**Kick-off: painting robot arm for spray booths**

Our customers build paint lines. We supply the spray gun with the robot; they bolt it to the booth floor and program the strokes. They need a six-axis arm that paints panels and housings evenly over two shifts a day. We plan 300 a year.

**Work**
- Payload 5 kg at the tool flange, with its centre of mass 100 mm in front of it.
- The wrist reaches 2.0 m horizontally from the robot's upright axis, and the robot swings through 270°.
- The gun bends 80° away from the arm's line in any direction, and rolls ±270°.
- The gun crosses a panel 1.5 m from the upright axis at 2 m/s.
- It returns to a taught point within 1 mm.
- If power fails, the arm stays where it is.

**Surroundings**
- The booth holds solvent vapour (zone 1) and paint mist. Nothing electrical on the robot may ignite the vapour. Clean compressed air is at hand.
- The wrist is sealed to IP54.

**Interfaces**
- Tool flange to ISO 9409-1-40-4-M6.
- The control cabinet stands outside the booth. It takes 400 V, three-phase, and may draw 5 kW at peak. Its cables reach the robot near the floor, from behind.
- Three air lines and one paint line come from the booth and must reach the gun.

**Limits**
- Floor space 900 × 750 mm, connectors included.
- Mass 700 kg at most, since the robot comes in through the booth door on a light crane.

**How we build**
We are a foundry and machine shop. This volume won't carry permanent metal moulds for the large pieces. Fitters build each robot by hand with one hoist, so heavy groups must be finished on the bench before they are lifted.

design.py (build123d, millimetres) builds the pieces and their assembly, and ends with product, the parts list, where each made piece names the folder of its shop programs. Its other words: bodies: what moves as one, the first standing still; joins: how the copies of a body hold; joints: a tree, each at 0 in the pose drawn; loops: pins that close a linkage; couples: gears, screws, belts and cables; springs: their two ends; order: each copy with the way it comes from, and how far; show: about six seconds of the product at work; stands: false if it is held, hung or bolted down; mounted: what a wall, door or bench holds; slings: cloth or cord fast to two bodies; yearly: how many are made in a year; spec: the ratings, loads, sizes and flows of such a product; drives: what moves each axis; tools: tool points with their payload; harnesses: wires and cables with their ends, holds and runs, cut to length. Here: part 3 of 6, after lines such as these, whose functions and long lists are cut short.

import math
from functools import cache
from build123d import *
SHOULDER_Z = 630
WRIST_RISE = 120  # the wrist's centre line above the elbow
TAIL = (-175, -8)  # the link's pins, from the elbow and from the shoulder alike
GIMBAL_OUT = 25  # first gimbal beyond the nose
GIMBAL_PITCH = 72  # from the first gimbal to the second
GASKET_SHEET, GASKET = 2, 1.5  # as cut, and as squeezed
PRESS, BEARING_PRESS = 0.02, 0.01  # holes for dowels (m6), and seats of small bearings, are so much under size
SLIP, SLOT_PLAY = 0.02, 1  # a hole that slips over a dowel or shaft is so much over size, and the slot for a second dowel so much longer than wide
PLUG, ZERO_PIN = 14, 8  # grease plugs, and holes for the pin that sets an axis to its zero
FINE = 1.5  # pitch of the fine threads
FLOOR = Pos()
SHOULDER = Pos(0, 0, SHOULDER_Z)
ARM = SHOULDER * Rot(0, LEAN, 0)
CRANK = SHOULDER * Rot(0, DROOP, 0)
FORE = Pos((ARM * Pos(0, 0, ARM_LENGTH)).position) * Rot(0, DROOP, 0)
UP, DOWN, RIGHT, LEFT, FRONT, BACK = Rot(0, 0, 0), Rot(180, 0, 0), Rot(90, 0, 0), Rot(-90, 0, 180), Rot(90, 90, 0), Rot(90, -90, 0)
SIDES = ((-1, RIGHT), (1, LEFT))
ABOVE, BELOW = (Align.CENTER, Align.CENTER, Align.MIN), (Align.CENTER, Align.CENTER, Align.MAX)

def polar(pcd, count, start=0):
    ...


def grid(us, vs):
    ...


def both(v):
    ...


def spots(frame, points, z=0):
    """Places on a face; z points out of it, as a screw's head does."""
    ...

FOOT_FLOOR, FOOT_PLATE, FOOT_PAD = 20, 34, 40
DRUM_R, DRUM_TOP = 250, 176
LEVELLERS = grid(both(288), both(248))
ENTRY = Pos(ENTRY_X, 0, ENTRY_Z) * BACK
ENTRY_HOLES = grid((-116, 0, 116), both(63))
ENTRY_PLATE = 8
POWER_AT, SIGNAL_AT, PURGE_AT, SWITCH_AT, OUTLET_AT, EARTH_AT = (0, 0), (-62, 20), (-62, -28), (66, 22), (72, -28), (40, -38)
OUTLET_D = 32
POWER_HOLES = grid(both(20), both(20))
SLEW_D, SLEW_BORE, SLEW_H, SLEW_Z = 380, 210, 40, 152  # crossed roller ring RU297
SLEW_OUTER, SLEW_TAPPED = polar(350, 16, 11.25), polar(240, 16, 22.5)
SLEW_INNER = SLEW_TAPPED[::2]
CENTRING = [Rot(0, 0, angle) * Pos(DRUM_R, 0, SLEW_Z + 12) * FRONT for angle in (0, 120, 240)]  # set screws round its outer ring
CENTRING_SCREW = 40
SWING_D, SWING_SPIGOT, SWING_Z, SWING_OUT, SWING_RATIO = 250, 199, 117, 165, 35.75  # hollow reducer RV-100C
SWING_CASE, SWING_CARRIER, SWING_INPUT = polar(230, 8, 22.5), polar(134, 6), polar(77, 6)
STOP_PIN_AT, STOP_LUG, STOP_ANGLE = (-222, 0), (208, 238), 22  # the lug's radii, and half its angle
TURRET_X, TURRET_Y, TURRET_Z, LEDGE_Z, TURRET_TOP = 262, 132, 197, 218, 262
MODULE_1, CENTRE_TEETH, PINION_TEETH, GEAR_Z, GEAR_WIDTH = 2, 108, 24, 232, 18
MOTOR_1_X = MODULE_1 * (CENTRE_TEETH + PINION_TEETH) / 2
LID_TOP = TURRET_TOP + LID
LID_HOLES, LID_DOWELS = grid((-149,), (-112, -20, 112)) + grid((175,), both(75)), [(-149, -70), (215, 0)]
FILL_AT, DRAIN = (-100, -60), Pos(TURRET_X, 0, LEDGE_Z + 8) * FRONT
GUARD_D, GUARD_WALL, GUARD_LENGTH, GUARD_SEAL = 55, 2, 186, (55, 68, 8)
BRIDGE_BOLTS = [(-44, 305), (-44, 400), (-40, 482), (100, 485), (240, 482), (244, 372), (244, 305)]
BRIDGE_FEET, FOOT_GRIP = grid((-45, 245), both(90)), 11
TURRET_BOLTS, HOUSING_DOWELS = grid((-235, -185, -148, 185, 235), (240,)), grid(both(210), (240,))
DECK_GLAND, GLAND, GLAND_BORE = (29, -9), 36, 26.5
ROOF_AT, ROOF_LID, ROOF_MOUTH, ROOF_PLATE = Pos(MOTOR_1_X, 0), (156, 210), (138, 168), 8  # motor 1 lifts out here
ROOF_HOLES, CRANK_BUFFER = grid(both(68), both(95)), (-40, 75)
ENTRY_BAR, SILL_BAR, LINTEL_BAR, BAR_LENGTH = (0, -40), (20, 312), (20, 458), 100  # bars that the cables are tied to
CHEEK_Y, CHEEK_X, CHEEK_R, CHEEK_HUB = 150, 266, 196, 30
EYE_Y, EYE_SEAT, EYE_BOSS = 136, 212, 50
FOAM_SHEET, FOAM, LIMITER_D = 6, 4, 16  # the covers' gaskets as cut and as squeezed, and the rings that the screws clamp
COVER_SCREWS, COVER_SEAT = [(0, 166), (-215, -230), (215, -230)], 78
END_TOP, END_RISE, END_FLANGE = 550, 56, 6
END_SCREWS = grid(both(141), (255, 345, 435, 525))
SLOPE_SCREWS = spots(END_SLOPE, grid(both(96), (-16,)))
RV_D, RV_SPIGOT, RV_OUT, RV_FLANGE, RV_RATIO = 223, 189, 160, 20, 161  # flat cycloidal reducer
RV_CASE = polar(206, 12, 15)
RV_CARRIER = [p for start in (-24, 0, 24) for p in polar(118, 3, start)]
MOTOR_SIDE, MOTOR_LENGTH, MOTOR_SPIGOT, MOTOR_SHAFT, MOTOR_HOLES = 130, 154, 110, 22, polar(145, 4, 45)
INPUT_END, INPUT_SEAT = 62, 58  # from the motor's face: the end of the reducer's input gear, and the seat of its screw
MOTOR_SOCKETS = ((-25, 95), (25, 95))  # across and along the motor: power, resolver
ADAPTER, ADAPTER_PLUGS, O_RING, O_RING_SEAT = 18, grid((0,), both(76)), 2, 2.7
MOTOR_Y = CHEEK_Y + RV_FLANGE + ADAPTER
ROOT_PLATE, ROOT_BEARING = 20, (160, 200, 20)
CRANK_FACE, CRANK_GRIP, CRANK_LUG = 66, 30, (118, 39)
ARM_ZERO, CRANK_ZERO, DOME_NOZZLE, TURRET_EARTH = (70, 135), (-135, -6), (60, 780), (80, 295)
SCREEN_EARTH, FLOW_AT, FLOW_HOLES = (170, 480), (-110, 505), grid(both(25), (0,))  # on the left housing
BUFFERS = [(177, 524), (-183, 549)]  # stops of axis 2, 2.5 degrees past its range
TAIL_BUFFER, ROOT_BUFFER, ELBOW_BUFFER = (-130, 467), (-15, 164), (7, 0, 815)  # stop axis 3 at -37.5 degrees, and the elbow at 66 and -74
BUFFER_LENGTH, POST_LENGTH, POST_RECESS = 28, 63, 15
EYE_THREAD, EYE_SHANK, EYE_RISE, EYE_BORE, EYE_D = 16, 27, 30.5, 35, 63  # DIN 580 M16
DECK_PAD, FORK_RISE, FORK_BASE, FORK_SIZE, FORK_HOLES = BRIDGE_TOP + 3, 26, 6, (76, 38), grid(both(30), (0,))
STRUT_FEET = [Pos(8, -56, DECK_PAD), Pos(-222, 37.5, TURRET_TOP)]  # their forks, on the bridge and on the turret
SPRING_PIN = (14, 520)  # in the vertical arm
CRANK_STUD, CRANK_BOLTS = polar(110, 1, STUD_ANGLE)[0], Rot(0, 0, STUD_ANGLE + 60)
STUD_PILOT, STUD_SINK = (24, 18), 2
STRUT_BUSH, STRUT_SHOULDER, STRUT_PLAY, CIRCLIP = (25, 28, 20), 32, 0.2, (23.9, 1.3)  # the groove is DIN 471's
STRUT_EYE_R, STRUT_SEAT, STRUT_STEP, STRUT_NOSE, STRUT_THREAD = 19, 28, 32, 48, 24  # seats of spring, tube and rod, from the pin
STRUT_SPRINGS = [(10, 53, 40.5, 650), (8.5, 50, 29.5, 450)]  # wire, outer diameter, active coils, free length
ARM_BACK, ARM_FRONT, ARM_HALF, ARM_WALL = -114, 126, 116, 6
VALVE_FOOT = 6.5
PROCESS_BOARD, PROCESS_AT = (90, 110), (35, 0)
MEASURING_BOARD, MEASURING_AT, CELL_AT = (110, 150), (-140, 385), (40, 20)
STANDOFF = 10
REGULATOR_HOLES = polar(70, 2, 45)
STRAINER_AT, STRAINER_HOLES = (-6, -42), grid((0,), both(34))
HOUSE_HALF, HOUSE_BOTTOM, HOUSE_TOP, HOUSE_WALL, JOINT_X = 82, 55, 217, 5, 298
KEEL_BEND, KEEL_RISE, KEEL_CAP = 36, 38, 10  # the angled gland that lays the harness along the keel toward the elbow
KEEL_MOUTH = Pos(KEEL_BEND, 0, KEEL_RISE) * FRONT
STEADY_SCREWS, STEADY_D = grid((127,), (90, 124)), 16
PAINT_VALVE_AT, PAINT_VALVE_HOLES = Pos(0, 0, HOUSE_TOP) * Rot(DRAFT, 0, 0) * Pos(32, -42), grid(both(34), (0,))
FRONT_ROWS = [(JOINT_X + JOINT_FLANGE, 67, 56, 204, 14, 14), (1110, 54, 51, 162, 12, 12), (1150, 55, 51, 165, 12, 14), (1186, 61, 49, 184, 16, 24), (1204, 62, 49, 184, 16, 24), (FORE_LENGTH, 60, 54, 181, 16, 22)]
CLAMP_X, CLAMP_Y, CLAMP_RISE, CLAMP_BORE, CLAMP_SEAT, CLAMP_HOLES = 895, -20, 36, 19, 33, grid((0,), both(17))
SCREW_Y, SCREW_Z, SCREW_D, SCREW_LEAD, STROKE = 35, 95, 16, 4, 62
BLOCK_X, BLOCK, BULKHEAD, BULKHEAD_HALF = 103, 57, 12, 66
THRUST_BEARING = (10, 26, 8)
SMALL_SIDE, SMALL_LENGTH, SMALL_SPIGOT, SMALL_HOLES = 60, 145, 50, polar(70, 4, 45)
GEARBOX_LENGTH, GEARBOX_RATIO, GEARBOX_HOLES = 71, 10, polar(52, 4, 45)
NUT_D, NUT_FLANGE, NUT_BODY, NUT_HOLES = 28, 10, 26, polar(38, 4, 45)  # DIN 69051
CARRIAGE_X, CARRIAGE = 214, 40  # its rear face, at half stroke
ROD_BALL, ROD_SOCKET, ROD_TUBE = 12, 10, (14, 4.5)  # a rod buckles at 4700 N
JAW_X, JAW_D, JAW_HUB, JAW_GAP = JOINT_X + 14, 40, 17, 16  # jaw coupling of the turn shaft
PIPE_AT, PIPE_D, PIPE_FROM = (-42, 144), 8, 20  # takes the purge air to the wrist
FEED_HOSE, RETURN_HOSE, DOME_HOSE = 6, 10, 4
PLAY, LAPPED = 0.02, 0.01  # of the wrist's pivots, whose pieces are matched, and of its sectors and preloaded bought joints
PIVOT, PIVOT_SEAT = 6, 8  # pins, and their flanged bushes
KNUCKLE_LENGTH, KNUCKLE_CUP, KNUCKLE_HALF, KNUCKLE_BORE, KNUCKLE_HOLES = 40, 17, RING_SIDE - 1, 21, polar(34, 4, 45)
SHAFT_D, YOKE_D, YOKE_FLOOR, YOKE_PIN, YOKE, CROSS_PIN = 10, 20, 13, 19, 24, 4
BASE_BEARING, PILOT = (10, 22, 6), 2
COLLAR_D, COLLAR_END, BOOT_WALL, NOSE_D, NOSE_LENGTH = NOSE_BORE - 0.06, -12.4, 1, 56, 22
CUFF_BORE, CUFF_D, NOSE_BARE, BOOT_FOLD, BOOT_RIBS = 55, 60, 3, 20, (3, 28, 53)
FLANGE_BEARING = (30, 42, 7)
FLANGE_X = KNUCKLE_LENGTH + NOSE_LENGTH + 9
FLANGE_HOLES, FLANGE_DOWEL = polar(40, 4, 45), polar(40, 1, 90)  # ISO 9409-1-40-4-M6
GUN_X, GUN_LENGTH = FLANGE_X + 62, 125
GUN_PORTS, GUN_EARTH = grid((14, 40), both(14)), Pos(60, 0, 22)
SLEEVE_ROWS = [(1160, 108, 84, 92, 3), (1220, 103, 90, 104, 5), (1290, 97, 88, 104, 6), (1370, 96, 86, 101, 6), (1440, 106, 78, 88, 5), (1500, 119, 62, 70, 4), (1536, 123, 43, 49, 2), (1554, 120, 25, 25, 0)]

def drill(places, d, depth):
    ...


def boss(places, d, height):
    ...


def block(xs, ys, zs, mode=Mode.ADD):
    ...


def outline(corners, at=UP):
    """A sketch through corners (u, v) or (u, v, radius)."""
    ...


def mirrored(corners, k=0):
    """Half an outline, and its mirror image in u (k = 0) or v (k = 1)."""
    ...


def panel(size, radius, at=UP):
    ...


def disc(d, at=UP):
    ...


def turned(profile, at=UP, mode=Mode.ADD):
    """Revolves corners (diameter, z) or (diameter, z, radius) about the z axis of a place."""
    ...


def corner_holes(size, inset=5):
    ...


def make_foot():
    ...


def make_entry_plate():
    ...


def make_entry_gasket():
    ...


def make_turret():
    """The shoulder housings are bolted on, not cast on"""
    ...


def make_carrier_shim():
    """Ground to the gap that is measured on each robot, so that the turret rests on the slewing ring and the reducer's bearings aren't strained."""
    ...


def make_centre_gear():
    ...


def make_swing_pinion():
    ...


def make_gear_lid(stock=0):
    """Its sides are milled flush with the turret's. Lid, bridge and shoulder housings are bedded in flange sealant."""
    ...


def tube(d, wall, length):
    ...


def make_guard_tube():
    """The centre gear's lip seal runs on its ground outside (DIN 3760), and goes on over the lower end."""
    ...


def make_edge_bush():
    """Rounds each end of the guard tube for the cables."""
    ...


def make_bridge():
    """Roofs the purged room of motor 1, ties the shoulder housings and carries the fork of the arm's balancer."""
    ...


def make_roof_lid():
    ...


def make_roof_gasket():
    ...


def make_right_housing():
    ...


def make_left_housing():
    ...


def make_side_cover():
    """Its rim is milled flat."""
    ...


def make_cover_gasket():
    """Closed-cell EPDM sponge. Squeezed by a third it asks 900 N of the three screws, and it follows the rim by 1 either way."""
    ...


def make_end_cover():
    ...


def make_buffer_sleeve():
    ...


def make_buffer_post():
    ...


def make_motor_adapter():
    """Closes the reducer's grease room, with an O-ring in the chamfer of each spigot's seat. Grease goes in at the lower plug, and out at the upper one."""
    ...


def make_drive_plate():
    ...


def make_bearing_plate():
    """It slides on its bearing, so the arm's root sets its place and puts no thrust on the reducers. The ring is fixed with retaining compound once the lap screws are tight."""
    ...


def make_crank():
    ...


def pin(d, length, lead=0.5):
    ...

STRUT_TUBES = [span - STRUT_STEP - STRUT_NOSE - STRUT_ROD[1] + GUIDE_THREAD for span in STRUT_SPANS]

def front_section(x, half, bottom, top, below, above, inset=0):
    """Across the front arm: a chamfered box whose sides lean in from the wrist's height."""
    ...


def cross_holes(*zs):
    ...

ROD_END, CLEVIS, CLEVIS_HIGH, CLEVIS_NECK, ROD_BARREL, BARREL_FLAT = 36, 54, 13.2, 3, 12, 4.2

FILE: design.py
def make_wrist_nose():
    """z = 0 lies on the second knuckle, which takes its spigot."""
    floor, spigot = NOSE_LENGTH - 2 * FLANGE_BEARING[2], BASE_BEARING[1]
    with BuildPart() as nose:
        turned([(14, 0.2 - PILOT), (spigot - 0.6, 0.2 - PILOT), (spigot, 0.5 - PILOT), (spigot, 0), (NOSE_D - 8, 0), (NOSE_D, 4), (NOSE_D, NOSE_LENGTH - 0.5), (NOSE_D - 1, NOSE_LENGTH),
                (FLANGE_BEARING[1] + 1, NOSE_LENGTH), (FLANGE_BEARING[1] - PRESS, NOSE_LENGTH - 0.5), (FLANGE_BEARING[1] - PRESS, floor), (38, floor), (38, floor - 1), (14, floor - 1)])
        drill(spots(UP, KNUCKLE_HOLES, floor), 4.5, floor)
        drill(spots(UP, KNUCKLE_HOLES, floor), 7.5, 5)
    return nose.part


FLANGE_RECESS = 7


def make_tool_flange():
    """z = 0 is the face, ISO 9409-1-40-4-M6. Its stem is pinned in the second universal joint."""
    back = KNUCKLE_LENGTH + NOSE_LENGTH - FLANGE_X
    end, tip = back - 2 * FLANGE_BEARING[2], YOKE_FLOOR + 0.2 - FLANGE_X
    with BuildPart() as flange:
        turned([(0, tip), (SHAFT_D - 1, tip), (SHAFT_D, tip + 0.5), (SHAFT_D, end, 1), (29, end), (30, end + 0.5), (30, back), (33, back), (33, back + 1), (50, back + 1), (50, -0.5), (49, 0),
                (26, 0), (25, -0.5), (25, -FLANGE_RECESS), (0, -FLANGE_RECESS)])
        cross_holes(YOKE_PIN - FLANGE_X)
        drill(spots(UP, FLANGE_HOLES + FLANGE_DOWEL), 6, 8)
    return flange.part


BOOT_FROM, BOOT_TO = 3 - GIMBAL_OUT, GIMBAL_PITCH + KNUCKLE_LENGTH + NOSE_LENGTH - NOSE_BARE


def boot_body(wall):
    """Its front is tucked in round the cuff, as a rolling fold."""
    crest, trough, fold = BOOT_TO - 4 + wall, BOOT_TO - 4 - BOOT_FOLD + wall, CUFF_D + 14 - 2 * wall
    cuff = [(CUFF_D, BOOT_TO)] if wall > 0 else [(CUFF_D - 2, BOOT_TO - 12), (CUFF_BORE, BOOT_TO - 10), (CUFF_BORE, BOOT_TO)]
    with BuildPart() as boot:
        turned([(0, BOOT_FROM), (COLLAR_D + 2 * wall, BOOT_FROM), (COLLAR_D + 2 * wall, crest - 24 - 0.7 * wall, 16 + wall), (CUFF_D + 24 + 1.2 * wall, crest, 2 + wall), (fold, crest, 2 + wall),
                (fold, trough, 3.5 - wall), (cuff[0][0], trough, 3.5 - wall), *cuff, (0, BOOT_TO)])
        for z in BOOT_RIBS * (wall > 0):
            turned([(0, z - 3), (COLLAR_D + 2 * wall, z - 3), (COLLAR_D + 2 * wall + 2, z, 4), (COLLAR_D + 2 * wall, z + 3), (0, z + 3)])
    return boot.part


def make_boot():
    """50 Shore A; EPDM stands the ketones and esters of thinners, and the wrist is greased with PFPE to suit it.
    On the outside of a bend the fold rolls out, so that the wall stretches by 30 % at most; the purge air keeps the inside off the gimbals."""
    with BuildPart() as boot:
        add(boot_body(BOOT_WALL))
        add(boot_body(-0.04), mode=Mode.SUBTRACT)
    return boot.part

def make_gun_bracket():
    rod = GUN_X - FLANGE_X + 25
    with BuildPart() as bracket:
        turned([(0, -4), (24, -4), (24.92, -3.5), (24.92, 0), (50, 0), (50, 7), (12, 7, 3), (12, rod - 1), (10, rod), (0, rod)])
        drill(spots(UP, FLANGE_HOLES, 7), 6.6, 7)
        drill(spots(UP, FLANGE_DOWEL, 7), 6 - PRESS, 7)
    return bracket.part


# ================================================================ boards and springs
def board(size, pegs=()):
    with BuildPart() as piece:
        extrude(panel(size, 3), 1.6)
        drill(spots(UP, [*corner_holes(size), *pegs], 1.6), 3.2, 1.6)
    return piece.part


def make_measuring_board():
    return board(MEASURING_BOARD, [(CELL_AT[0], CELL_AT[1] - along) for along in (10.4, 27.4)])


def make_process_board():
    return board(PROCESS_BOARD)


def point(frame, x=0, y=0, z=0):
    return (frame * Pos(x, y, z)).position


def way_of(frame, x=0, y=0, z=0):
    return point(frame, x, y, z) - frame.position


STRUT_ENDS = [(point(foot, z=FORK_RISE), point(frame, x, foot.position.Y, z)) for foot, frame, (x, z) in zip(STRUT_FEET, (ARM, CRANK), (SPRING_PIN, CRANK_STUD))]
STRUT_LENGTHS = [(upper - lower).length for lower, upper in STRUT_ENDS]
SPRING_LENGTHS = [round(length - 2 * STRUT_SEAT, 2) for length in STRUT_LENGTHS]


def strut_spring(k):
    """Chrome-silicon wire, shot-peened, with closed and ground ends."""
    wire, d, *_ = STRUT_SPRINGS[k]
    return tube(d, wire, SPRING_LENGTHS[k])


def make_arm_spring():
    """Pushes with 2.5 to 5 kN: 86, 162, 258 and 501 N m at 15, 30, 45 and 75 degrees of lean, where the weight asks 143, 275, 389 and 531."""
    return strut_spring(0)


def make_crank_spring():
    """Pushes with 1.4 to 3.4 kN: 44, 104, 136 and 146 N m at -35, 0, 19 and 60 degrees, where the weight asks 123, 178, 188 and 142."""
    return strut_spring(1)


# ================================================================ bought parts
PITCH = {3: 0.5, 4: 0.7, 5: 0.8, 6: 1, 8: 1.25, 10: 1.5, 12: 1.75, 16: 2}
CAP_HEAD = {3: (5.5, 2.5), 4: (7, 3), 5: (8.5, 4), 6: (10, 5), 8: (13, 6), 10: (16, 8), 12: (18, 10)}
BUTTON_HEAD = {4: (7.6, 2.5), 5: (9.5, 3), 6: (10.5, 4), 8: (14, 5)}
FLATS = {5: 8, 6: 10, 8: 13, 10: 16, 16: 24, 36: 46}


def hexagon(flats, z0, z1, mode=Mode.ADD):
    extrude(outline(polar(flats / math.cos(math.pi / 6), 6), Pos(0, 0, z0)), z1 - z0, mode=mode)


def shank(d, length):
    lead = min(0.12 * d, 0.6)
    return [(0, -length), (d - 2 * lead, -length), (d, lead - length), (d, 0)]


@cache
def cap_screw(d, length):
    head, key = CAP_HEAD[d]
    with BuildPart() as screw:
        turned(shank(d, length) + [(head, 0), (head, 0.9 * d), (0.9 * head, d), (0, d)])
        hexagon(key, 0.45 * d, d, Mode.SUBTRACT)
    return screw.part


@cache
def button_screw(d, length):
    head, key = BUTTON_HEAD[d]
    with BuildPart() as screw:
        turned(shank(d, length) + [(head, 0), (head, 0.1 * d), (0.85 * head, 0.3 * d), (1.25 * key, 0.55 * d), (0, 0.55 * d)])
        hexagon(key, 0.15 * d, d, Mode.SUBTRACT)
    return screw.part


def hex_bolt(d, length):
    with BuildPart() as bolt:
        turned(shank(d, length) + [(0, 0)])
        hexagon(FLATS[d], 0, 0.625 * d)
    return bolt.part


def nut(d, height):
    with BuildPart() as piece:
        hexagon(FLATS[d], 0, height)
        drill([Pos(0, 0, height)], d, height)
    return piece.part


def ring(bore, d, width):
    return tube(d, (d - bore) / 2, width)


def bearing_ring(bore, d, width, outer, track):
    gap = 0.04 * outer
    low, high = bore + 0.32 * (d - bore) + 2 * gap, bore + 0.7 * (d - bore) + 2 * gap
    band = [(low, 0.3 * width - gap), (high, 0.3 * width - gap), (high, 0.7 * width + gap), (low, 0.7 * width + gap)]
    with BuildPart() as piece:
        turned([(low, 0), *band * track, (low, width), (d if outer else bore, width), (d if outer else bore, 0)])
    return piece.part


def lock_nut(d, height, overall):
    with BuildPart() as piece:
        add(nut(d, height))
        turned([(d, height), (1.5 * d, height), (1.5 * d, overall - 0.11 * d), (1.28 * d, overall), (d, overall)])
    return piece.part


def stud(d, length):
    with BuildPart() as piece:
        Cylinder(d / 2, length, align=BELOW)
    return piece.part


def standoff(d, flats, length, thread):
    with BuildPart() as piece:
        hexagon(flats, 0, length)
        turned(shank(d, thread) + [(0, 0)])
        drill([Pos(0, 0, length)], d, thread + 2)
    return piece.part


def cuff_clip():
    """Its wide step grips the boot's cuff, and its narrow one the nose."""
    with BuildPart() as clip:
        turned([(CUFF_D, -10), (CUFF_D + 1.2, -10), (CUFF_D + 1.2, 0.6 - NOSE_BARE), (NOSE_D + 1.2, 0.6 - NOSE_BARE), (NOSE_D + 1.2, 0), (NOSE_D, 0), (NOSE_D, -NOSE_BARE), (CUFF_D, -NOSE_BARE)])
    return clip.part


def grommet():
    with BuildPart() as piece:
        turned([(GLAND_BORE, -10), (38, -10), (42, -8), (42, 0), (48, 0), (48, 3), (GLAND_BORE, 5)])
    return piece.part


def o_ring(d):
    """In the corner of a spigot, whose shoulder is z = 0."""
    middle = O_RING_SEAT * (1 - math.sqrt(0.5))
    with BuildPart() as piece:
        with Locations((0, 0, middle)):
            Torus(d / 2 + middle, O_RING / 2)
    return piece.part


def shaft_seal(bore, d, width):
    """Its open side, toward the grease, is up."""
    with BuildPart() as seal:
        turned([(bore + 2, 0), (d, 0), (d, width), (d - 3, width), (d - 3, 1.5), (bore + 4, 1.5), (bore + 4, width - 1), (bore, width - 1), (bore, width - 2)])
    return seal.part


def screw_plug(d, length, key):
    with BuildPart() as piece:
        turned(shank(d, length) + [(0, 0)])
        hexagon(key, -length / 2, 0, Mode.SUBTRACT)
    return piece.part


def cap_nut():
    with BuildPart() as piece:
        hexagon(FLATS[8], 0, 6.5)
        turned([(0, 6.5), (12.5, 6.5), (12.5, 15, 6), (0, 15)])
        drill([DOWN], 8, 11)
    return piece.part


def stud_buffer():
    with BuildPart() as piece:
        turned(shank(8, 10) + [(40, 0), (40, 20, 2), (0, 20)])
    return piece.part


def eye_bolt():
    with BuildPart() as eye:
        with Locations(Pos(0, 0, EYE_RISE) * RIGHT * Rot(0, 0, -90)):
            Torus((EYE_D + EYE_BORE) / 4, (EYE_D - EYE_BORE) / 4)
        split(bisect_by=Plane.XY.offset(1), keep=Keep.TOP)
        turned(shank(EYE_THREAD, EYE_SHANK) + [(35, 0), (35, 4), (21, 12), (0, 12)])
    return eye.part


def gland():
    with BuildPart() as piece:
        turned([(0, -12), (GLAND, -12), (GLAND, 0), (40, 0), (40, 19), (35, 24), (0, 24)])
        hexagon(41, 0, 5)
        drill([Pos(0, 0, 24)], GLAND_BORE, 36)
    return piece.part


def angled_gland():
    """The inserts sit in its mouth, and the bend is open to the housing."""
    foot = KEEL_RISE - KEEL_BEND
    with BuildPart() as piece:
        turned([(0, -12), (GLAND, -12), (GLAND, foot), (0, foot)])
        hexagon(41, 0, 5)
        bend = Axis((KEEL_BEND, 0, foot), (0, 1, 0))
        revolve(disc(GLAND - 2, Pos(0, 0, foot)), bend, 90)
        turned([(0, 0), (40, 0), (40, KEEL_CAP - 3), (35, KEEL_CAP), (0, KEEL_CAP)], KEEL_MOUTH)
        drill([Pos(0, 0, foot)], GLAND_BORE, foot + 12)
        drill([KEEL_MOUTH * Pos(0, 0, KEEL_CAP)], GLAND_BORE, KEEL_CAP)
        revolve(disc(GLAND_BORE, Pos(0, 0, foot)), bend, 90, mode=Mode.SUBTRACT)
    return piece.part


def steady_sleeve():
    length = HOUSE_HALF - BULKHEAD_HALF
    with BuildPart() as piece:
        turned(shank(STEADY_D, length) + [(0, 0)])
        hexagon(10, -length, 0, Mode.SUBTRACT)
    return piece.part


def circlip():
    with BuildPart() as piece:
        add(ring(CIRCLIP[0], 30, 1.2))
        block((0, 16), both(1.5), (0, 1.2), Mode.SUBTRACT)
    return piece.part


def slewing_ring(outer):
    track, back, middle = 297.2 + 0.2 * outer, SLEW_D if outer else SLEW_BORE, SLEW_H / 2
    with BuildPart() as piece:
        turned([(back, 0), (track, 0), (track, middle - 10), (track + 20, middle), (track, middle + 10), (track, SLEW_H), (back, SLEW_H)])
        drill(spots(UP, SLEW_OUTER if outer else SLEW_TAPPED, SLEW_H), 14 if outer else 12, SLEW_H)
        if outer:
            drill(spots(UP, SLEW_OUTER, SLEW_H), 20, 13)
    return piece.part


def v_ring():
    with BuildPart() as seal:
        turned([(SLEW_D, 0), (SLEW_D + 13, 0), (SLEW_D + 13, 7), (SLEW_D + 5, 9), (SLEW_D + 20, 12), (SLEW_D + 20, 13), (SLEW_D + 16, 13), (SLEW_D, 10)])
    return seal.part


def swing_case():
    with BuildPart() as case:
        turned([(176.2, -20), (SWING_SPIGOT - 0.04, -20), (SWING_SPIGOT - 0.04, 0), (SWING_D, 0), (SWING_D, 20), (SWING_SPIGOT, 20), (SWING_SPIGOT, 43), (176.2, 43)])
        drill(spots(UP, SWING_CASE, 20), 11, 20)
    return case.part


def swing_carrier():
    with BuildPart() as carrier:
        turned([(90.2, -68), (176, -68), (176, 0), (90.2, 0)])
        drill(spots(UP, SWING_CARRIER), 12, 22)
    return carrier.part


def swing_input():
    with BuildPart() as shaft:
        turned([(64, -130), (90, -130), (90, 0), (67.96, 0), (67.96, 6), (64, 6)])
        drill(spots(UP, SWING_INPUT), 6, 15)
    return shaft.part


def rv_case():
    with BuildPart() as case:
        turned([(RV_OUT + 0.2, -28), (RV_SPIGOT - 0.04, -28), (RV_SPIGOT - 0.04, 0), (RV_D, 0), (RV_D, RV_FLANGE), (RV_SPIGOT - 0.04, RV_FLANGE), (RV_SPIGOT - 0.04, RV_FLANGE + 7), (RV_OUT + 0.2, RV_FLANGE + 7)])
        drill(spots(UP, RV_CASE, RV_FLANGE), 9, RV_FLANGE)
    return case.part


def rv_output():
    with BuildPart() as output:
        turned([(36.2, -60), (RV_OUT, -60), (RV_OUT, 0), (59.96, 0), (59.96, 3), (0, 3), (0, -8), (36.2, -8)])
        drill(spots(UP, RV_CARRIER), 10, 19)
    return output.part


def rv_input():
    """Comes loose with the reducer. It slides onto the motor's keyed shaft, and a screw draws it against the shoulder; z = 0 is the motor's face."""
    bore = MOTOR_SHAFT + SLIP
    with BuildPart() as gear:
        turned([(bore, 13.5), (bore + 1, 13), (36, 13), (36, INPUT_END - 1), (34, INPUT_END), (15, INPUT_END), (15, INPUT_SEAT), (9, INPUT_SEAT), (9, 52), (bore, 52)])
        block((0, 13.8), both(3), (13, 52), Mode.SUBTRACT)
    return gear.part


def main_motor():
    """The shaft points up z from the flange; the two sockets point down y."""
    half = MOTOR_SIDE / 2
    with BuildPart() as motor:
        extrude(panel((MOTOR_SIDE, MOTOR_SIDE), 12), -12)
        extrude(outline([(half, 24), (24, half), (-24, half), (-half, 24), (-half, -36), (-42, -48), (-42, -half), (42, -half), (42, -48), (half, -36)], Pos(0, 0, -12)), 12 - MOTOR_LENGTH)
        boss([UP], MOTOR_SPIGOT - 0.04, 6)
        boss([Pos(x, -half, -z) * RIGHT for x, z in MOTOR_SOCKETS], 24, 14)
        drill([Pos(0, 0, 6)], 28.2, 126)
        drill([Pos(0, 0, -19.8)], 63, 70.4)
        drill(spots(UP, MOTOR_HOLES), 9, 12)
        drill(spots(UP, MOTOR_HOLES, -12), 18, MOTOR_LENGTH)
    return motor.part


def keyed_shaft(d, length, key, seat, inside, tapped=0, drum=0):
    with BuildPart() as shaft:
        if drum:
            boss([Pos(0, 0, -20) * DOWN], drum, inside - 50)
        turned([(0, -inside), (d + 6, -inside), (d + 6, seat), (d, seat), (d, length), (0, length)])
        if key:
            block((0, d / 2 + key * 0.4), both(key / 2 - 0.01), (seat + 2, length - 2))
        if tapped:
            drill([Pos(0, 0, length)], tapped, 18)
    return shaft.part


def small_motor():
    with BuildPart() as motor:
        extrude(panel((SMALL_SIDE, SMALL_SIDE), 5), -SMALL_LENGTH)
        boss([UP], SMALL_SPIGOT - 0.04, 3)
        boss([Pos(x, 0, -SMALL_LENGTH) * DOWN for x in both(14)], 16, 10)
        drill([Pos(0, 0, 3)], 17.2, SMALL_LENGTH - 27)
        drill([Pos(0, 0, -19.8)], 31, SMALL_LENGTH - 79.6)
        drill(spots(UP, SMALL_HOLES), 5.5, 7)
        for x, y in SMALL_HOLES:
            block((0.78 * x, 1.3 * x), (0.78 * y, 1.3 * y), (-SMALL_LENGTH, -7), Mode.SUBTRACT)
    return motor.part


def gearbox():
    with BuildPart() as case:
        turned([(20.2, 3), (39.96, 3), (39.96, 0), (60, 0), (60, -47), (20.2, -47)])
        extrude(panel((SMALL_SIDE + 0.4, SMALL_SIDE + 0.4), 5, Pos(0, 0, -47)), 47 - GEARBOX_LENGTH)
        rear = Pos(0, 0, -GEARBOX_LENGTH) * DOWN
        drill([rear], SMALL_SPIGOT, 4)
        drill([rear], 20.2, 30)
        drill(spots(rear, SMALL_HOLES), 5, 12)
        drill(spots(UP, GEARBOX_HOLES), 5, 12)
    return case.part


def ball_screw():
    """z = 0 is the front of the motor block."""
    end, journal = CARRIAGE_X + NUT_BODY + STROKE / 2 - BLOCK_X - BLOCK, THRUST_BEARING[0]
    with BuildPart() as screw:
        turned([(0, -33), (8, -33), (8, -22), (journal, -22), (journal, 0), (SCREW_D, 0), (SCREW_D, end - 1), (SCREW_D - 2, end), (0, end)])
    return screw.part


def ball_nut():
    with BuildPart() as piece:
        turned([(SCREW_D + 0.1, -NUT_FLANGE), (48, -NUT_FLANGE), (48, 0), (NUT_D - 0.04, 0), (NUT_D - 0.04, NUT_BODY), (SCREW_D + 0.1, NUT_BODY)])
        block(both(25), both(20), (-NUT_FLANGE, NUT_BODY), Mode.INTERSECT)
        drill(spots(UP, NUT_HOLES), 5.5, NUT_FLANGE)
    return piece.part


COUPLING_HOLES = [Pos(0, -12.5, z) * RIGHT for z in (4, 22)]


def coupling():
    with BuildPart() as piece:
        turned([(11, 0), (25, 0), (25, 9), (22, 9), (22, 17), (25, 17), (25, 26), (8, 26), (8, 14), (11, 14)])
        drill(COUPLING_HOLES, 4, 11)
    return piece.part


def jaws(angles, z0, z1, mode=Mode.ADD):
    for angle in angles:
        extrude(outline(mirrored([(9, 3.5), (JAW_D / 2 + 1, 8.5)], 1), Pos(0, 0, z0) * Rot(0, 0, angle)), z1 - z0, mode=mode)


def jaw_hub():
    with BuildPart() as hub:
        jaws((90, 270), JAW_HUB, JAW_HUB + JAW_GAP - 2)
        extrude(disc(JAW_D), JAW_HUB + JAW_GAP, mode=Mode.INTERSECT)
        add(ring(SHAFT_D, JAW_D, JAW_HUB))
        drill([Pos(JAW_D / 2, 0, JAW_HUB / 2) * FRONT], CROSS_PIN, JAW_D)
    return hub.part


def jaw_spider():
    with BuildPart() as spider:
        add(ring(12, JAW_D - 1, JAW_GAP))
        jaws(range(0, 360, 90), 0, JAW_GAP, Mode.SUBTRACT)
    return spider.part


def flanged_bush():
    """z = 0 lies under its flange."""
    with BuildPart() as bush:
        turned([(PIVOT + PLAY, -6), (PIVOT_SEAT, -6), (PIVOT_SEAT, 0), (11, 0), (11, 1 - PLAY), (PIVOT + PLAY, 1 - PLAY)])
    return bush.part


def swivel_ball(d, bore, width):
    with BuildPart() as ball:
        Sphere(d / 2)
        block(both(d), both(d), both(width / 2), Mode.INTERSECT)
        drill([Pos(0, 0, width)], bore, 2 * width)
    return ball.part


def swivel_race(d, ball, width):
    with BuildPart() as race:
        Cylinder(d / 2, width)
        Sphere(ball / 2 + LAPPED / 2, mode=Mode.SUBTRACT)
    return race.part


def rod_end():
    """The socket of an axial ball joint; z = 0 is its shoulder."""
    with BuildPart() as socket:
        turned(shank(10, 12) + [(18, 0), (18, ROD_SOCKET + 2), (14, ROD_SOCKET + 4), (0, ROD_SOCKET + 4)])
        hexagon(19, 0, 6)
        with Locations((0, 0, ROD_SOCKET)):
            Sphere(ROD_BALL / 2 + LAPPED / 2, mode=Mode.SUBTRACT)
    return socket.part


def ball_stud():
    with BuildPart() as ball:
        Sphere(ROD_BALL / 2)
        boss([UP], 6, ROD_END)
    return ball.part


def joint_yoke():
    """z runs from the joint's centre to the bore; the ears lie on x."""
    with BuildPart() as yoke:
        turned([(0, -5), (YOKE_D, -5), (YOKE_D, YOKE - 0.5), (YOKE_D - 1, YOKE), (SHAFT_D, YOKE), (SHAFT_D, YOKE_FLOOR), (0, YOKE_FLOOR)])
        extrude(outline(mirrored([(4.1, -4.1, 4), (4.1, 9.5), (10.1, 15.5), (10.1, YOKE)]), FRONT), YOKE_D, both=True, mode=Mode.INTERSECT)
        block(both(6.2), both(YOKE_D), (-6, 11.8), Mode.SUBTRACT)
        drill([Pos(YOKE_D / 2, 0, 0) * FRONT], 5 + LAPPED, YOKE_D)
        drill([Pos(YOKE_D / 2, 0, YOKE_PIN) * FRONT], CROSS_PIN, YOKE_D)
    return yoke.part


def joint_cross():
    with BuildPart() as cross:
        for way, d in ((FRONT, 7.5), (RIGHT, 7)):
            turned(mirrored([(0, 9.5), (5, 9.5), (5, 6.2 - LAPPED), (d, 6.2 - LAPPED)], 1), way)
    return cross.part


def panel_socket(d, thread, length, holes=()):
    """z = 0 lies on the entry plate; the contacts are wired inside."""
    with BuildPart() as socket:
        turned([(0, -ENTRY_PLATE - 8), (thread, -ENTRY_PLATE - 8), (thread, 0), (d, 0), (d, length), (d - 4, length), (d - 4, 8), (0, 8)])
        if holes:
            extrude(panel((52, 52), 5), 4)
            drill(spots(UP, holes, 4), 4.5, 4)
        else:
            hexagon(d + 3, 0, 5)
    return socket.part


def fitting(thread, flats, length, hose, depth):
    with BuildPart() as piece:
        turned(shank(thread, depth) + [(flats - 1, 0), (flats - 1, length), (0, length)])
        hexagon(flats, 0, 0.6 * length)
        drill([Pos(0, 0, length)], hose, 0.7 * length)
        drill([Pos(0, 0, length)], thread / 2, length + depth)
    return piece.part


def pressure_switch():
    with BuildPart() as switch:
        turned(shank(10, ENTRY_PLATE) + [(16, 0), (16, 8), (38, 8), (38, 26), (22, 30), (22, 44), (0, 44)])
        hexagon(19, 0, 7)
    return switch.part


def air_valve(length):
    """Supply and vents are in its foot, the outlet (or the trigger valve's exhaust) on its side."""
    with BuildPart() as valve:
        block(both(27), both(13.9), (0, VALVE_FOOT))
        block(both(18), both(13), (VALVE_FOOT, length))
        drill(spots(UP, grid(both(23), (0,)), VALVE_FOOT), 3.4, VALVE_FOOT)
        drill([Pos(x, y, 0) * DOWN for x, y in grid(both(10), both(7))], 3, 6)
        boss([Pos(-18, 8, length - 7) * BACK], 9, 8)
    return valve.part


def port_cap(thread, flats, length, depth):
    with BuildPart() as piece:
        turned(shank(thread, depth) + [(flats - 1, 0), (flats - 1, length, 1), (0, length)])
        hexagon(flats, 0, 0.5 * length)
    return piece.part


PURGE_OUTLETS = [Pos(x, y, -22) * DOWN for x, y in ((-4, 0), *grid((4.5,), both(3.5)))]


def purge_port(thread, flats, bore):
    with BuildPart() as piece:
        add(fitting(thread, flats, 28, bore, ENTRY_PLATE))
        boss([Pos(0, 0, -22)], thread - 2, 22 - ENTRY_PLATE)
    return piece.part


def purge_inlet():
    """Meters the air: 60 litres a minute to the wrist, and 100 to the crown of each side cover."""
    with BuildPart() as piece:
        add(purge_port(20, 26, 16))
        drill(PURGE_OUTLETS[:1], FEED_HOSE, 22 - ENTRY_PLATE)
        drill(PURGE_OUTLETS[1:], DOME_HOSE, 22 - ENTRY_PLATE)
    return piece.part


def outlet_valve():
    with BuildPart() as piece:
        add(purge_port(OUTLET_D, 36, 26))
        drill([UP], 22, 19)
        drill([Pos(0, 0, -14) * way * Pos(0, 0, OUTLET_D / 2) for way in (LEFT, FRONT)], 9, OUTLET_D)
    return piece.part


FLOW_PORTS, FLOW_LEAD, FLOW_FOOT = spots(UP, grid(both(11), (0,)), 36), Pos(0, 0, 26), 4


def flow_switch():
    with BuildPart() as piece:
        extrude(panel((60, 20), 3), FLOW_FOOT)
        extrude(panel((38, 20), 3), FLOW_LEAD.position.Z)
        boss([port * DOWN for port in FLOW_PORTS], 12, 12)
        drill(FLOW_PORTS, FEED_HOSE, 14)
        drill(spots(UP, FLOW_HOLES, FLOW_FOOT), 4.5, FLOW_FOOT)
    return piece.part


def pipe_union():
    with BuildPart() as piece:
        turned([(4, 2), (PIPE_D, 2), (PIPE_D, 17), (14, 17), (14, -17), (FEED_HOSE, -17), (FEED_HOSE, -2), (4, -2)])
    return piece.part


def purge_nozzle():
    with BuildPart() as piece:
        add(port_cap(5, 10, 16, 6))
        drill([Pos(0, 0, 16)], DOME_HOSE, 14)
        drill([Pos(0, 5, 3.5) * LEFT], 2, 10)
    return piece.part


FILTER_INLET = Pos(19, -12, 14) * LEFT


def air_filter():
    with BuildPart() as piece:
        turned([(0, -42), (14, -42), (24, -34, 4), (24, 22, 4), (12, 34), (12, 42), (0, 42)], Pos(0, 0, 14) * LEFT)
        block((-6, 23), both(7), (0, 3))
        boss([FILTER_INLET * DOWN], 10, 20)
        boss([Pos(0, -26, 14) * FRONT], 9, 19)
        drill([Pos(17, 0, 3)], 4.5, 3)
    return piece.part


REGULATOR_PORTS = [*[Pos(0, s * 54, 14) * way for s, way in SIDES], Pos(0, 0, -18) * DOWN]  # in, out, pilot
STRAINER_PORTS = [Pos(14, s * 32, 30) * way for s, way in SIDES]


def regulator():
    with BuildPart() as piece:
        extrude(outline(polar(88, 8)), 28)
        turned([(0, 28), (56, 28), (46, 42), (34, 42), (34, 58, 4), (0, 58)])
        boss([port * DOWN for port in REGULATOR_PORTS], 12, 20)
        drill(spots(UP, REGULATOR_HOLES, 28), 5.5, 28)
    return piece.part


def paint_filter():
    with BuildPart() as piece:
        extrude(panel((30, 82), 6), 8)
        turned([(0, 8), (50, 8), (50, 46, 4), (22, 46), (22, 64), (0, 64)])
        boss([port * DOWN for port in STRAINER_PORTS], 12, 20)
        drill(spots(UP, STRAINER_HOLES, 8), 5.5, 8)
    return piece.part


VALVE_PORTS = [Pos(0, 36, 30) * LEFT, Pos(39, 13, 22) * FRONT, Pos(0, 40, 76) * LEFT]  # paint in, paint out, pilot


def paint_valve():
    with BuildPart() as piece:
        extrude(panel((82, 40), 7), 6)
        extrude(panel((50, 44), 4, Pos(0, 0, 6)), 62)
        turned([(0, 68), (56, 68), (56, 84, 3), (34, 94), (14, 94), (14, 102), (0, 102)])
        boss([port * DOWN for port in VALVE_PORTS], 14, 16)
        drill(spots(UP, PAINT_VALVE_HOLES, 6), 6.6, 6)
    return piece.part


SUPPLY_PORTS, SUPPLY_SIZES = spots(Pos(27, 0, 0) * FRONT, grid(both(8), (20, 38))), (8, 6, 8, 6)


def supply_block():
    """The booth's three air lines and its paint line are coupled from below."""
    with BuildPart() as piece:
        extrude(panel((30, 46), 3), 48)
        boss([port * DOWN for port in SUPPLY_PORTS], 12, 54)
        for port, d in zip(SUPPLY_PORTS, SUPPLY_SIZES):
            drill([port, port * Pos(0, 0, -54) * DOWN], d, 10)
        drill(spots(UP, CLAMP_HOLES, 48), 4.5, 48)
        drill(spots(UP, CLAMP_HOLES, 48), 8, 48 - CLAMP_SEAT)
    return piece.part


def spray_gun():
    """Clamped on the bracket's rod, along x."""
    with BuildPart() as gun:
        extrude(panel((44, 44), 6, FRONT), 72)
        turned([(0, 72), (36, 72), (36, 96), (40, 96), (40, 110), (26, 114), (22, GUN_LENGTH - 6), (4, GUN_LENGTH - 6), (3, GUN_LENGTH - 3), (0, GUN_LENGTH - 3)], FRONT)
        for s in both(1):
            block((112, GUN_LENGTH + 3), both(4), (s * 8, s * 13))
        boss(spots(UP, GUN_PORTS, 18), 12, 16)
        drill([BACK], 12, 26)
        drill([GUN_EARTH], 6, 11)
    return gun.part


def sleeve_section(x, z, half, high, folds, inset):
    with BuildSketch(Plane(Pos(x, 0, z) * FRONT)) as section:
        angles = [math.radians(a) for a in range(0, 360, 12)]
        waves = [folds * math.sin(5 * a + x / 55) - inset for a in angles]
        points = [Vector((half + w) * math.cos(a), (high + w) * math.sin(a)) for a, w in zip(angles, waves)]
        make_face(Edge.make_spline(points, periodic=True, parameters=list(range(len(points) + 1))))
    return section.sketch


def sleeve():
    """Its hem is taped to the front arm; an elastic cuff grips the air cap."""
    x, half, bottom, top, *_ = hem = FRONT_ROWS[1]
    rows = [(x, (bottom + top) / 2, half + 17, (top - bottom) / 2 + 17, 0), *SLEEVE_ROWS]
    with BuildPart() as piece:
        loft([sleeve_section(*row, 0) for row in rows])
        loft([sleeve_section(row[0] + 1.5, *row[1:], 2) for row in rows], mode=Mode.SUBTRACT)
        extrude(front_section(*hem, -2), 10)
        extrude(front_section(*hem, 0), 12, both=True, mode=Mode.SUBTRACT)
        cuff = Pos(SLEEVE_ROWS[-1][0] - 1, 0, WRIST_RISE) * FRONT
        extrude(disc(56, cuff), 5, both=True)
        extrude(disc(39, cuff), 5, both=True, mode=Mode.SUBTRACT)
        extrude(panel((110, 60), 25, Pos(1450, 8, WRIST_RISE + 30)), 100, mode=Mode.SUBTRACT)
    return piece.part


# ================================================================ the pieces, and where each body carries them
ORANGE, BLACK = "#f58220 paint", "#24262a paint"
IRON, GREY_IRON, CAST_ALLOY, ALLOY, STRONG_ALLOY = "ductile iron", "cast iron", "aluminium A356", "aluminium 6061-T6", "aluminium 7075-T6"
PLATE_STEEL, SHAFT_STEEL = "structural steel S355", "alloy steel 42CrMo4"
PIECES, SHAPES, PLACES = {}, {}, {}


def threads(places, d, depth, pitch=None, male=False):
    return [{"male": male, "d": d, "pitch": pitch or PITCH[d], "from": place.position, "to": point(place, z=-depth)} for place in places]


def enter(name, shape, entry, bodies):
    PIECES[name], SHAPES[name] = entry, shape
    PLACES[name] = [(body.replace("_", " "), place) for body, places in bodies.items() for place in (places if isinstance(places, list) else [places])]


def made(name, shape, material, finish, more=None, **bodies):
    enter(name, shape, {"folder": name.lower().replace(" ", "_"), "material": material, "finish": finish, **(more or {})}, bodies)


def bought(name, what, shape, more=None, **bodies):
    enter(name, shape, {"bought": what, **(more or {})}, bodies)


def screws(name, d, length, finish="blackened steel", **bodies):
    bought(name, f"ISO4762 M{d}x{length}", lambda: cap_screw(d, length), {"finish": finish}, **bodies)


def buttons(name, d, length, **bodies):
    bought(name, f"ISO7380 M{d}x{length}", lambda: button_screw(d, length), {"finish": BRIGHT}, **bodies)


def dowels(name, d, length, **bodies):
    bought(name, f"hardened dowel pin ISO 8734, {d} m6 x {length}", lambda: pin(d, length, 0.3), unit(0.0062 * d * d * length), **bodies)


def bearings(name, what, size, grams, outer, inner):
    track = not what.startswith("BEARING")
    bought(f"{name} outer ring", what, lambda: bearing_ring(*size, True, track), unit(0.65 * grams), **outer)
    bought(f"{name} inner ring", what, lambda: bearing_ring(*size, False, track), unit(0.35 * grams), **inner)


def plugs(name, **bodies):
    bought(name, "screw plug DIN 906, M14 x 1.5", lambda: screw_plug(PLUG, 10, 7), unit(9, "zinc steel", threads([UP], PLUG, 10, 1.5, True)), **bodies)


def seals(name, size, **bodies):
    bought(name, "shaft seal DIN 3760, FKM, {} x {} x {}".format(*size), lambda: shaft_seal(*size), unit(0.25 * size[1], "black rubber", material="rubber FKM"), **bodies)


def unit(grams, finish="steel", tapped=None, material="steel"):
    return {"finish": finish, "material": material, "grams": round(grams, 1), **({"threads": tapped} if tapped else {})}


def placed(name):
    shape = SHAPES[name]()
    return [place * shape for _, place in PLACES[name]]


def every(*names):
    return [f"{name}-{k + 1}" for name in names for k in range(len(PLACES[name]))]


BRIGHT = "stainless steel"

# foot and axis 1
ENTRY_IN, ENTRY_OUT = ENTRY * Pos(0, 0, GASKET), ENTRY * Pos(0, 0, GASKET + ENTRY_PLATE)
MOTOR_1 = Pos(MOTOR_1_X, 0, LID_TOP) * DOWN
PINION_1 = Pos(MOTOR_1_X, 0, GEAR_Z - 1) * Rot(0, 0, 180 / PINION_TEETH)
SWING_UNIT = "hollow cycloidal reducer RV-100C, 35.75:1, 980 N m, sealed and filled with grease"
SLEW_UNIT = "crossed roller bearing RU297, 210 x 380 x 40"
made("Foot", make_foot, IRON, BLACK, {"threads": threads(spots(UP, LEVELLERS, FOOT_PAD), 16, FOOT_PAD)}, foot=FLOOR)
bought("Levelling screw", "ISO4017 M16x60", lambda: hex_bolt(16, 60), foot=spots(UP, LEVELLERS, 60))
bought("Levelling nut", "ISO4032 M16", lambda: nut(16, 14.8), foot=spots(UP, LEVELLERS, FOOT_PAD))
# At full speed the pin bends and takes what its tyre can't; it is then renewed.
bought("Stop pin", "unhardened parallel pin ISO 2338, 20 m6 x 40", lambda: pin(20, 40), unit(99), foot=Pos(*STOP_PIN_AT, DRUM_TOP - 21))
bought("Stop tyre", "polyurethane tyre, 90 Shore A, 19 x 40 x 18", lambda: ring(19, 40, 18), unit(21, "black rubber", material="TPU"), foot=Pos(*STOP_PIN_AT, DRUM_TOP))
made("Entry gasket", make_entry_gasket, "rubber NBR", "black rubber", foot=ENTRY)
made("Entry plate", make_entry_plate, PLATE_STEEL, BLACK, foot=ENTRY_IN)
screws("Entry screw", 8, 20, BRIGHT, foot=spots(ENTRY_OUT, ENTRY_HOLES))
bought("Power socket", "flange socket, 37 poles, 600 V 13 A, for motors and brakes", lambda: panel_socket(42, 40, 26, POWER_HOLES), unit(160, "zinc steel"), foot=ENTRY_OUT * Pos(*POWER_AT))
screws("Socket screw", 4, 12, BRIGHT, foot=spots(ENTRY_OUT, POWER_HOLES, 4))
bought("Signal socket", "M23 panel socket, 12 poles, 160 V 7 A", lambda: panel_socket(23, 20, 24), unit(60, "zinc steel", threads([UP], 20, 16, 1.5, True)), foot=ENTRY_OUT * Pos(*SIGNAL_AT))
bought("Purge fitting", "purge air inlet M20 x 1.5 for 16 mm hose, with three metered outlets", purge_inlet, unit(85, "brass", threads([UP], 20, 8, 1.5, True), "brass"), foot=ENTRY_OUT * Pos(*PURGE_AT))
bought("Pressure switch", "purge pressure switch, 0.5 to 25 mbar, 24 V", pressure_switch, unit(90, "grey plastic", threads([UP], 10, 8, male=True)), foot=ENTRY_IN * Pos(*SWITCH_AT) * DOWN)
OUTLET = ENTRY_OUT * Pos(*OUTLET_AT)
bought("Outlet valve", "purge outlet valve M32 x 1.5, opens at 5 mbar, with a 24 V flow switch that closes above 200 l/min", outlet_valve, unit(190, "brass", threads([UP], OUTLET_D, 8, FINE, True), "brass"), foot=OUTLET)
bought("Swing reducer case", SWING_UNIT, swing_case, unit(6200), foot=Pos(0, 0, SWING_Z))
bought("Swing reducer carrier", SWING_UNIT, swing_carrier, unit(9800, tapped=threads(spots(UP, SWING_CARRIER), 12, 22)), turret=Pos(0, 0, SWING_OUT))
bought("Swing reducer input", SWING_UNIT, swing_input, unit(3300, tapped=threads(spots(UP, SWING_INPUT), 6, 15)), centre_gear=Pos(0, 0, GEAR_Z))
screws("Swing case screw", 10, 40, foot=spots(UP, SWING_CASE, SWING_Z + 20))
bought("Slewing outer ring", SLEW_UNIT, lambda: slewing_ring(True), unit(11800), foot=Pos(0, 0, SLEW_Z))
bought("Slewing inner ring", SLEW_UNIT, lambda: slewing_ring(False), unit(9500, tapped=threads(spots(UP, SLEW_TAPPED, SLEW_H), 12, SLEW_H)), turret=Pos(0, 0, SLEW_Z))
screws("Slewing screw", 12, 45, foot=spots(UP, SLEW_OUTER, SLEW_Z + SLEW_H - 13))

# The ring is clocked from the reducer's carrier, and pushed true to 0.01 with these, before its own screws are tightened.
bought("Centring screw", f"ISO4026 M10x{CENTRING_SCREW}", lambda: screw_plug(10, CENTRING_SCREW, 5), {"finish": "blackened steel"}, foot=[at * Pos(0, 0, SLEW_D / 2 + CENTRING_SCREW - DRUM_R) for at in CENTRING])
bought("Turret seal", "V-ring seal for a 380 shaft, NBR", v_ring, unit(90, "black rubber", material="rubber NBR"), foot=Pos(0, 0, TURRET_Z - 11.5))
made("Carrier shim", make_carrier_shim, "stainless steel 304", BRIGHT, turret=Pos(0, 0, SWING_OUT))
made("Turret", make_turret, GREY_IRON, BLACK, turret=FLOOR)
screws("Turret screw", 12, 50, turret=spots(UP, SLEW_INNER, LEDGE_Z))
screws("Carrier screw", 12, 70, turret=spots(UP, SWING_CARRIER, LEDGE_Z))
dowels("Turret dowel", 10, 30, turret=spots(UP, LID_DOWELS, TURRET_TOP - 15) + [Pos(x, s * (TURRET_Y - 15), z) * way for s, way in SIDES for x, z in HOUSING_DOWELS])
plugs("Chamber plug", turret=[DRAIN * Pos(0, 0, -1), Pos(*FILL_AT, LID_TOP)])
made("Centre gear", make_centre_gear, SHAFT_STEEL, "steel", centre_gear=Pos(0, 0, GEAR_Z))
screws("Centre gear screw", 6, 30, centre_gear=spots(UP, SWING_INPUT, GEAR_Z + GEAR_WIDTH))
seals("Guard seal", GUARD_SEAL, centre_gear=Pos(0, 0, GEAR_Z + GEAR_WIDTH - GUARD_SEAL[2] - 1))
made("Gear lid", make_gear_lid, PLATE_STEEL, BLACK, turret=Pos(0, 0, TURRET_TOP))
screws("Lid screw", 8, 35, turret=spots(UP, LID_HOLES, LID_TOP))
made("Guard tube", make_guard_tube, "stainless steel 304", BRIGHT, turret=Pos(0, 0, LID_TOP - GUARD_LENGTH))
made("Edge bush", make_edge_bush, "acetal (POM)", "black plastic", turret=[Pos(0, 0, LID_TOP), Pos(0, 0, LID_TOP - GUARD_LENGTH) * DOWN])
made("Swing pinion", make_swing_pinion, SHAFT_STEEL, "steel", rotor_1=PINION_1)
bought("Pinion washer", "washer ISO 7094, 9 x 28 x 3", lambda: ring(9, 28, 3), unit(13), rotor_1=PINION_1 * DOWN)
buttons("Pinion screw", 8, 16, rotor_1=PINION_1 * DOWN * Pos(0, 0, 3))
made("Bridge", make_bridge, IRON, BLACK, turret=FLOOR)
screws("Bridge foot screw", 8, 25, turret=spots(Pos(0, 0, LID_TOP) * DOWN, BRIDGE_FEET, FOOT_GRIP))
ROOF_TOP = ROOF_AT * Pos(0, 0, DECK_PAD + GASKET + ROOF_PLATE)
made("Roof gasket", make_roof_gasket, "rubber NBR", "black rubber", turret=ROOF_AT * Pos(0, 0, DECK_PAD))
made("Roof lid", make_roof_lid, PLATE_STEEL, BLACK, turret=ROOF_TOP * Pos(0, 0, -ROOF_PLATE))
buttons("Roof screw", 8, 20, turret=spots(ROOF_TOP, ROOF_HOLES))
bought("Crank buffer", "polyurethane buffer 40 x 20, 90 Shore A, with stud M8", stud_buffer, unit(45, "black rubber", threads([UP], 8, 10, male=True), "TPU"), turret=ROOF_TOP * Pos(*CRANK_BUFFER))

# shoulder
CHEEKS = [Pos(0, s * CHEEK_Y, SHOULDER_Z) * way for s, way in SIDES]
MOTORS = [Pos(0, -MOTOR_Y, SHOULDER_Z) * LEFT, Pos(0, MOTOR_Y, SHOULDER_Z) * RIGHT]
ENDS = [Pos(-CHEEK_X, 0, SHOULDER_Z) * BACK, Pos(CHEEK_X, 0, SHOULDER_Z) * FRONT]
DRIVE_FACE, CRANK_DRIVE = ARM * Pos(0, -ARM_HALF, 0) * RIGHT, CRANK * Pos(0, ARM_HALF, 0) * RIGHT * CRANK_BOLTS
ROOT_SEAT = ARM * Pos(0, ARM_HALF, 0) * RIGHT
RV_UNIT = "flat cycloidal reducer 223 x 61, 161:1, 1000 N m, with main bearings and seal"
MAIN_MOTOR = "AC servo motor 130, 400 V 2 kW, 6.4 N m at 3000 rpm (4500 at most), with resolver and 24 V brake"
made("Right housing", make_right_housing, GREY_IRON, BLACK, turret=CHEEKS[0])
made("Left housing", make_left_housing, GREY_IRON, BLACK, turret=CHEEKS[1])
screws("Housing screw", 12, 35, turret=[Pos(x, s * CHEEK_Y, z) * way for s, way in SIDES for x, z in TURRET_BOLTS])
screws("Bridge screw", 8, 35, turret=[Pos(x, s * CHEEK_Y, z) * way for s, way in SIDES for x, z in BRIDGE_BOLTS])
BUFFER_SEATS = {"turret": [Pos(x, s * TURRET_Y, z) * way * DOWN for s, way in SIDES for x, z in BUFFERS], "vertical_arm": [ROOT_SEAT * Pos(*ROOT_BUFFER, ROOT_PLATE), ARM * Pos(ELBOW_BUFFER)]}
POST_END = Pos(TAIL_BUFFER[0], TURRET_Y - POST_LENGTH, TAIL_BUFFER[1]) * RIGHT
TYRE = ("polyurethane tyre, 90 Shore A, 29 x 40 x 25", lambda: ring(29, 40, 25), unit(18, "black rubber", material="TPU"))


def on_buffers(z):
    return {body: [at * Pos(0, 0, z) for at in seats] for body, seats in BUFFER_SEATS.items()}


made("Buffer sleeve", make_buffer_sleeve, "steel C45", "blackened steel", **on_buffers(0))
bought("Buffer", *TYRE, **on_buffers(BUFFER_LENGTH - 26))
screws("Buffer screw", 12, 45, **on_buffers(BUFFER_LENGTH))
made("Buffer post", make_buffer_post, "steel C45", "blackened steel", turret=POST_END * Pos(0, 0, -POST_LENGTH))
bought("Post buffer", *TYRE, turret=POST_END * Pos(0, 0, -26))
screws("Post screw", 12, 65, turret=POST_END * Pos(0, 0, -POST_RECESS))
bought("Reducer case", RV_UNIT, rv_case, unit(6200), turret=CHEEKS)
bought("Reducer output", RV_UNIT, rv_output, unit(7400, tapped=threads(spots(UP, RV_CARRIER), 10, 19)), vertical_arm=DRIVE_FACE * DOWN, crank=CRANK_DRIVE)
bought("Reducer input", RV_UNIT, rv_input, unit(300), rotor_2=MOTORS[0], rotor_3=MOTORS[1])
made("Motor adapter", make_motor_adapter, "steel C45", "blackened steel", turret=[at * Pos(0, 0, RV_FLANGE) for at in CHEEKS])
bought("Reducer O-ring", "O-ring 188 x 2, NBR", lambda: o_ring(RV_SPIGOT), unit(2.3, "black rubber", material="rubber NBR"), turret=[at * Pos(0, 0, RV_FLANGE) for at in CHEEKS])
bought("Motor O-ring", "O-ring 109 x 2, NBR", lambda: o_ring(MOTOR_SPIGOT), unit(1.3, "black rubber", material="rubber NBR"), turret=MOTORS)
plugs("Reducer plug", turret=[place for at in CHEEKS for place in spots(at, ADAPTER_PLUGS, RV_FLANGE + ADAPTER)])
screws("Reducer screw", 8, 50, turret=[place for at in CHEEKS for place in spots(at, RV_CASE, RV_FLANGE + ADAPTER)])
bought("Main motor", MAIN_MOTOR, main_motor, unit(6300, "black paint"), turret=[MOTOR_1, *MOTORS])
bought("Main rotor", MAIN_MOTOR, lambda: keyed_shaft(MOTOR_SHAFT, 50, 6, 13, 119.9, 8, 62), unit(1900, tapped=threads([Pos(0, 0, 50)], 8, 18)), rotor_1=MOTOR_1 * Rot(0, 0, -180 / PINION_TEETH), rotor_2=MOTORS[0], rotor_3=MOTORS[1])
buttons("Input screw", 8, 20, rotor_2=MOTORS[0] * Pos(0, 0, INPUT_SEAT), rotor_3=MOTORS[1] * Pos(0, 0, INPUT_SEAT))
screws("Motor screw", 8, 20, turret=[place for at in (MOTOR_1, *MOTORS) for place in spots(at * DOWN, MOTOR_HOLES, 12)])
made("Cover gasket", make_cover_gasket, "foam", "black rubber", turret=CHEEKS)
bought("Gasket limiter", "spacer ring 8.4 x 16 x 4, stainless", lambda: ring(8.4, LIMITER_D, FOAM), unit(4.6, BRIGHT), turret=[place for at in CHEEKS for place in spots(at, COVER_SCREWS)])
made("Side cover", make_side_cover, CAST_ALLOY, ORANGE, turret=[at * Pos(0, 0, FOAM) for at in CHEEKS])
# A cover hangs on its stud while its two screws are out.
COVER_STUDS = [at * Pos(*COVER_SCREWS[0], FOAM + COVER_SEAT) for at in CHEEKS]
bought("Cover stud", "ROD M8x105", lambda: stud(8, 105), {"finish": BRIGHT}, turret=[at * Pos(0, 0, 9) for at in COVER_STUDS])
bought("Cover nut", "cap nut DIN 1587 M8", cap_nut, unit(9, BRIGHT, threads([DOWN], 8, 11)), turret=COVER_STUDS)
screws("Cover screw", 8, 100, BRIGHT, turret=[place for at in CHEEKS for place in spots(at, COVER_SCREWS[1:], FOAM + COVER_SEAT)])
NOZZLES = [Pos(DOME_NOZZLE[0], s * CHEEK_Y, DOME_NOZZLE[1]) * way for s, way in SIDES]
bought("Purge nozzle", "push-in blow nozzle for 4 mm tube, with side outlets and a sealed M5 stud", purge_nozzle, unit(6, "chrome", threads([UP], 5, 6, male=True), "brass"), turret=NOZZLES)
made("End cover", make_end_cover, CAST_ALLOY, ORANGE, turret=ENDS)
buttons("End cover screw", 6, 16, turret=[place for at in ENDS for place in spots(at * Pos(0, -SHOULDER_Z), END_SCREWS, END_FLANGE)])
buttons("Slope screw", 5, 6, turret=[at * place for at in ENDS for place in SLOPE_SCREWS])
# Each eye takes 305 kg, against its 700 straight up and 350 across. The robot is lifted by a spreader, with its arm leaned back.
bought("Lifting eye", "eye bolt DIN 580 M16", eye_bolt, unit(280, "zinc steel", threads([UP], EYE_THREAD, EYE_SHANK, male=True)), turret=spots(SHOULDER, grid((0,), both(EYE_Y)), EYE_SEAT))
FLOW_SWITCH = Pos(FLOW_AT[0], CHEEK_Y, FLOW_AT[1]) * LEFT
bought("Arm flow switch", "in-line air flow switch for 6 mm tube, 24 V, closes above 45 l/min", flow_switch, unit(45, "grey plastic", material="PA6"), turret=FLOW_SWITCH)
screws("Flow switch screw", 4, 12, turret=spots(FLOW_SWITCH, FLOW_HOLES, FLOW_FOOT))
BARS = [ENTRY_IN * Pos(*ENTRY_BAR) * DOWN, *[Pos(SILL_BAR[0], s * CHEEK_Y, SILL_BAR[1]) * way for s, way in SIDES], Pos(LINTEL_BAR[0], CHEEK_Y, LINTEL_BAR[1]) * LEFT]
bought("Tie bar", "hexagon spacer M6 x 100, male and female", lambda: standoff(6, 10, BAR_LENGTH, 8), unit(66, "zinc steel", threads([UP], 6, 8, male=True)), foot=BARS[0], turret=BARS[1:])
MEASURING = Pos(MEASURING_AT[0], CHEEK_Y, MEASURING_AT[1]) * LEFT
made("Measuring board", make_measuring_board, "FR4", "green plastic", turret=MEASURING * Pos(0, 0, STANDOFF))

# root, crank, balancers and link
LOWER_PIN, UPPER_PIN = CRANK * Pos(TAIL[0], 0, TAIL[1]) * RIGHT, FORE * Pos(TAIL[0], 0, TAIL[1]) * RIGHT
made("Drive plate", make_drive_plate, PLATE_STEEL, BLACK, vertical_arm=DRIVE_FACE)
screws("Drive screw", 10, 25, vertical_arm=spots(DRIVE_FACE * DOWN, RV_CARRIER, ROOT_PLATE - 10))
made("Bearing plate", make_bearing_plate, PLATE_STEEL, BLACK, vertical_arm=ROOT_SEAT * Pos(0, 0, ROOT_PLATE))
bearings("Root bearing", "ball bearing 61832-2RS C3, 160 x 200 x 20", ROOT_BEARING, 1250, {"vertical_arm": ROOT_SEAT}, {"crank": CRANK_DRIVE})
STUD_SEAT = Pos(CRANK_STUD[0], CRANK_FACE + STUD_SINK, CRANK_STUD[1]) * RIGHT
made("Crank", make_crank, IRON, BLACK, {"threads": threads([STUD_SEAT * Pos(0, 0, -STUD_PILOT[1] - 0.5)], 12, 19.5)}, crank=CRANK)
screws("Crank screw", 10, 45, crank=spots(CRANK_DRIVE, RV_CARRIER, CRANK_GRIP))
# z runs along each strut, from its lower pin and from its upper one
STRUTS = [Plane(lower, x_dir=Vector(0, 1, 0).cross(upper - lower), z_dir=upper - lower).location for lower, upper in STRUT_ENDS]
STRUT_HEADS = [at * Pos(0, 0, length) * Rot(0, 180, 0) for at, length in zip(STRUTS, STRUT_LENGTHS)]
TUBE_ENDS = [at * Pos(0, 0, length - STRUT_STEP - own) for at, length, own in zip(STRUTS, STRUT_LENGTHS, STRUT_TUBES)]
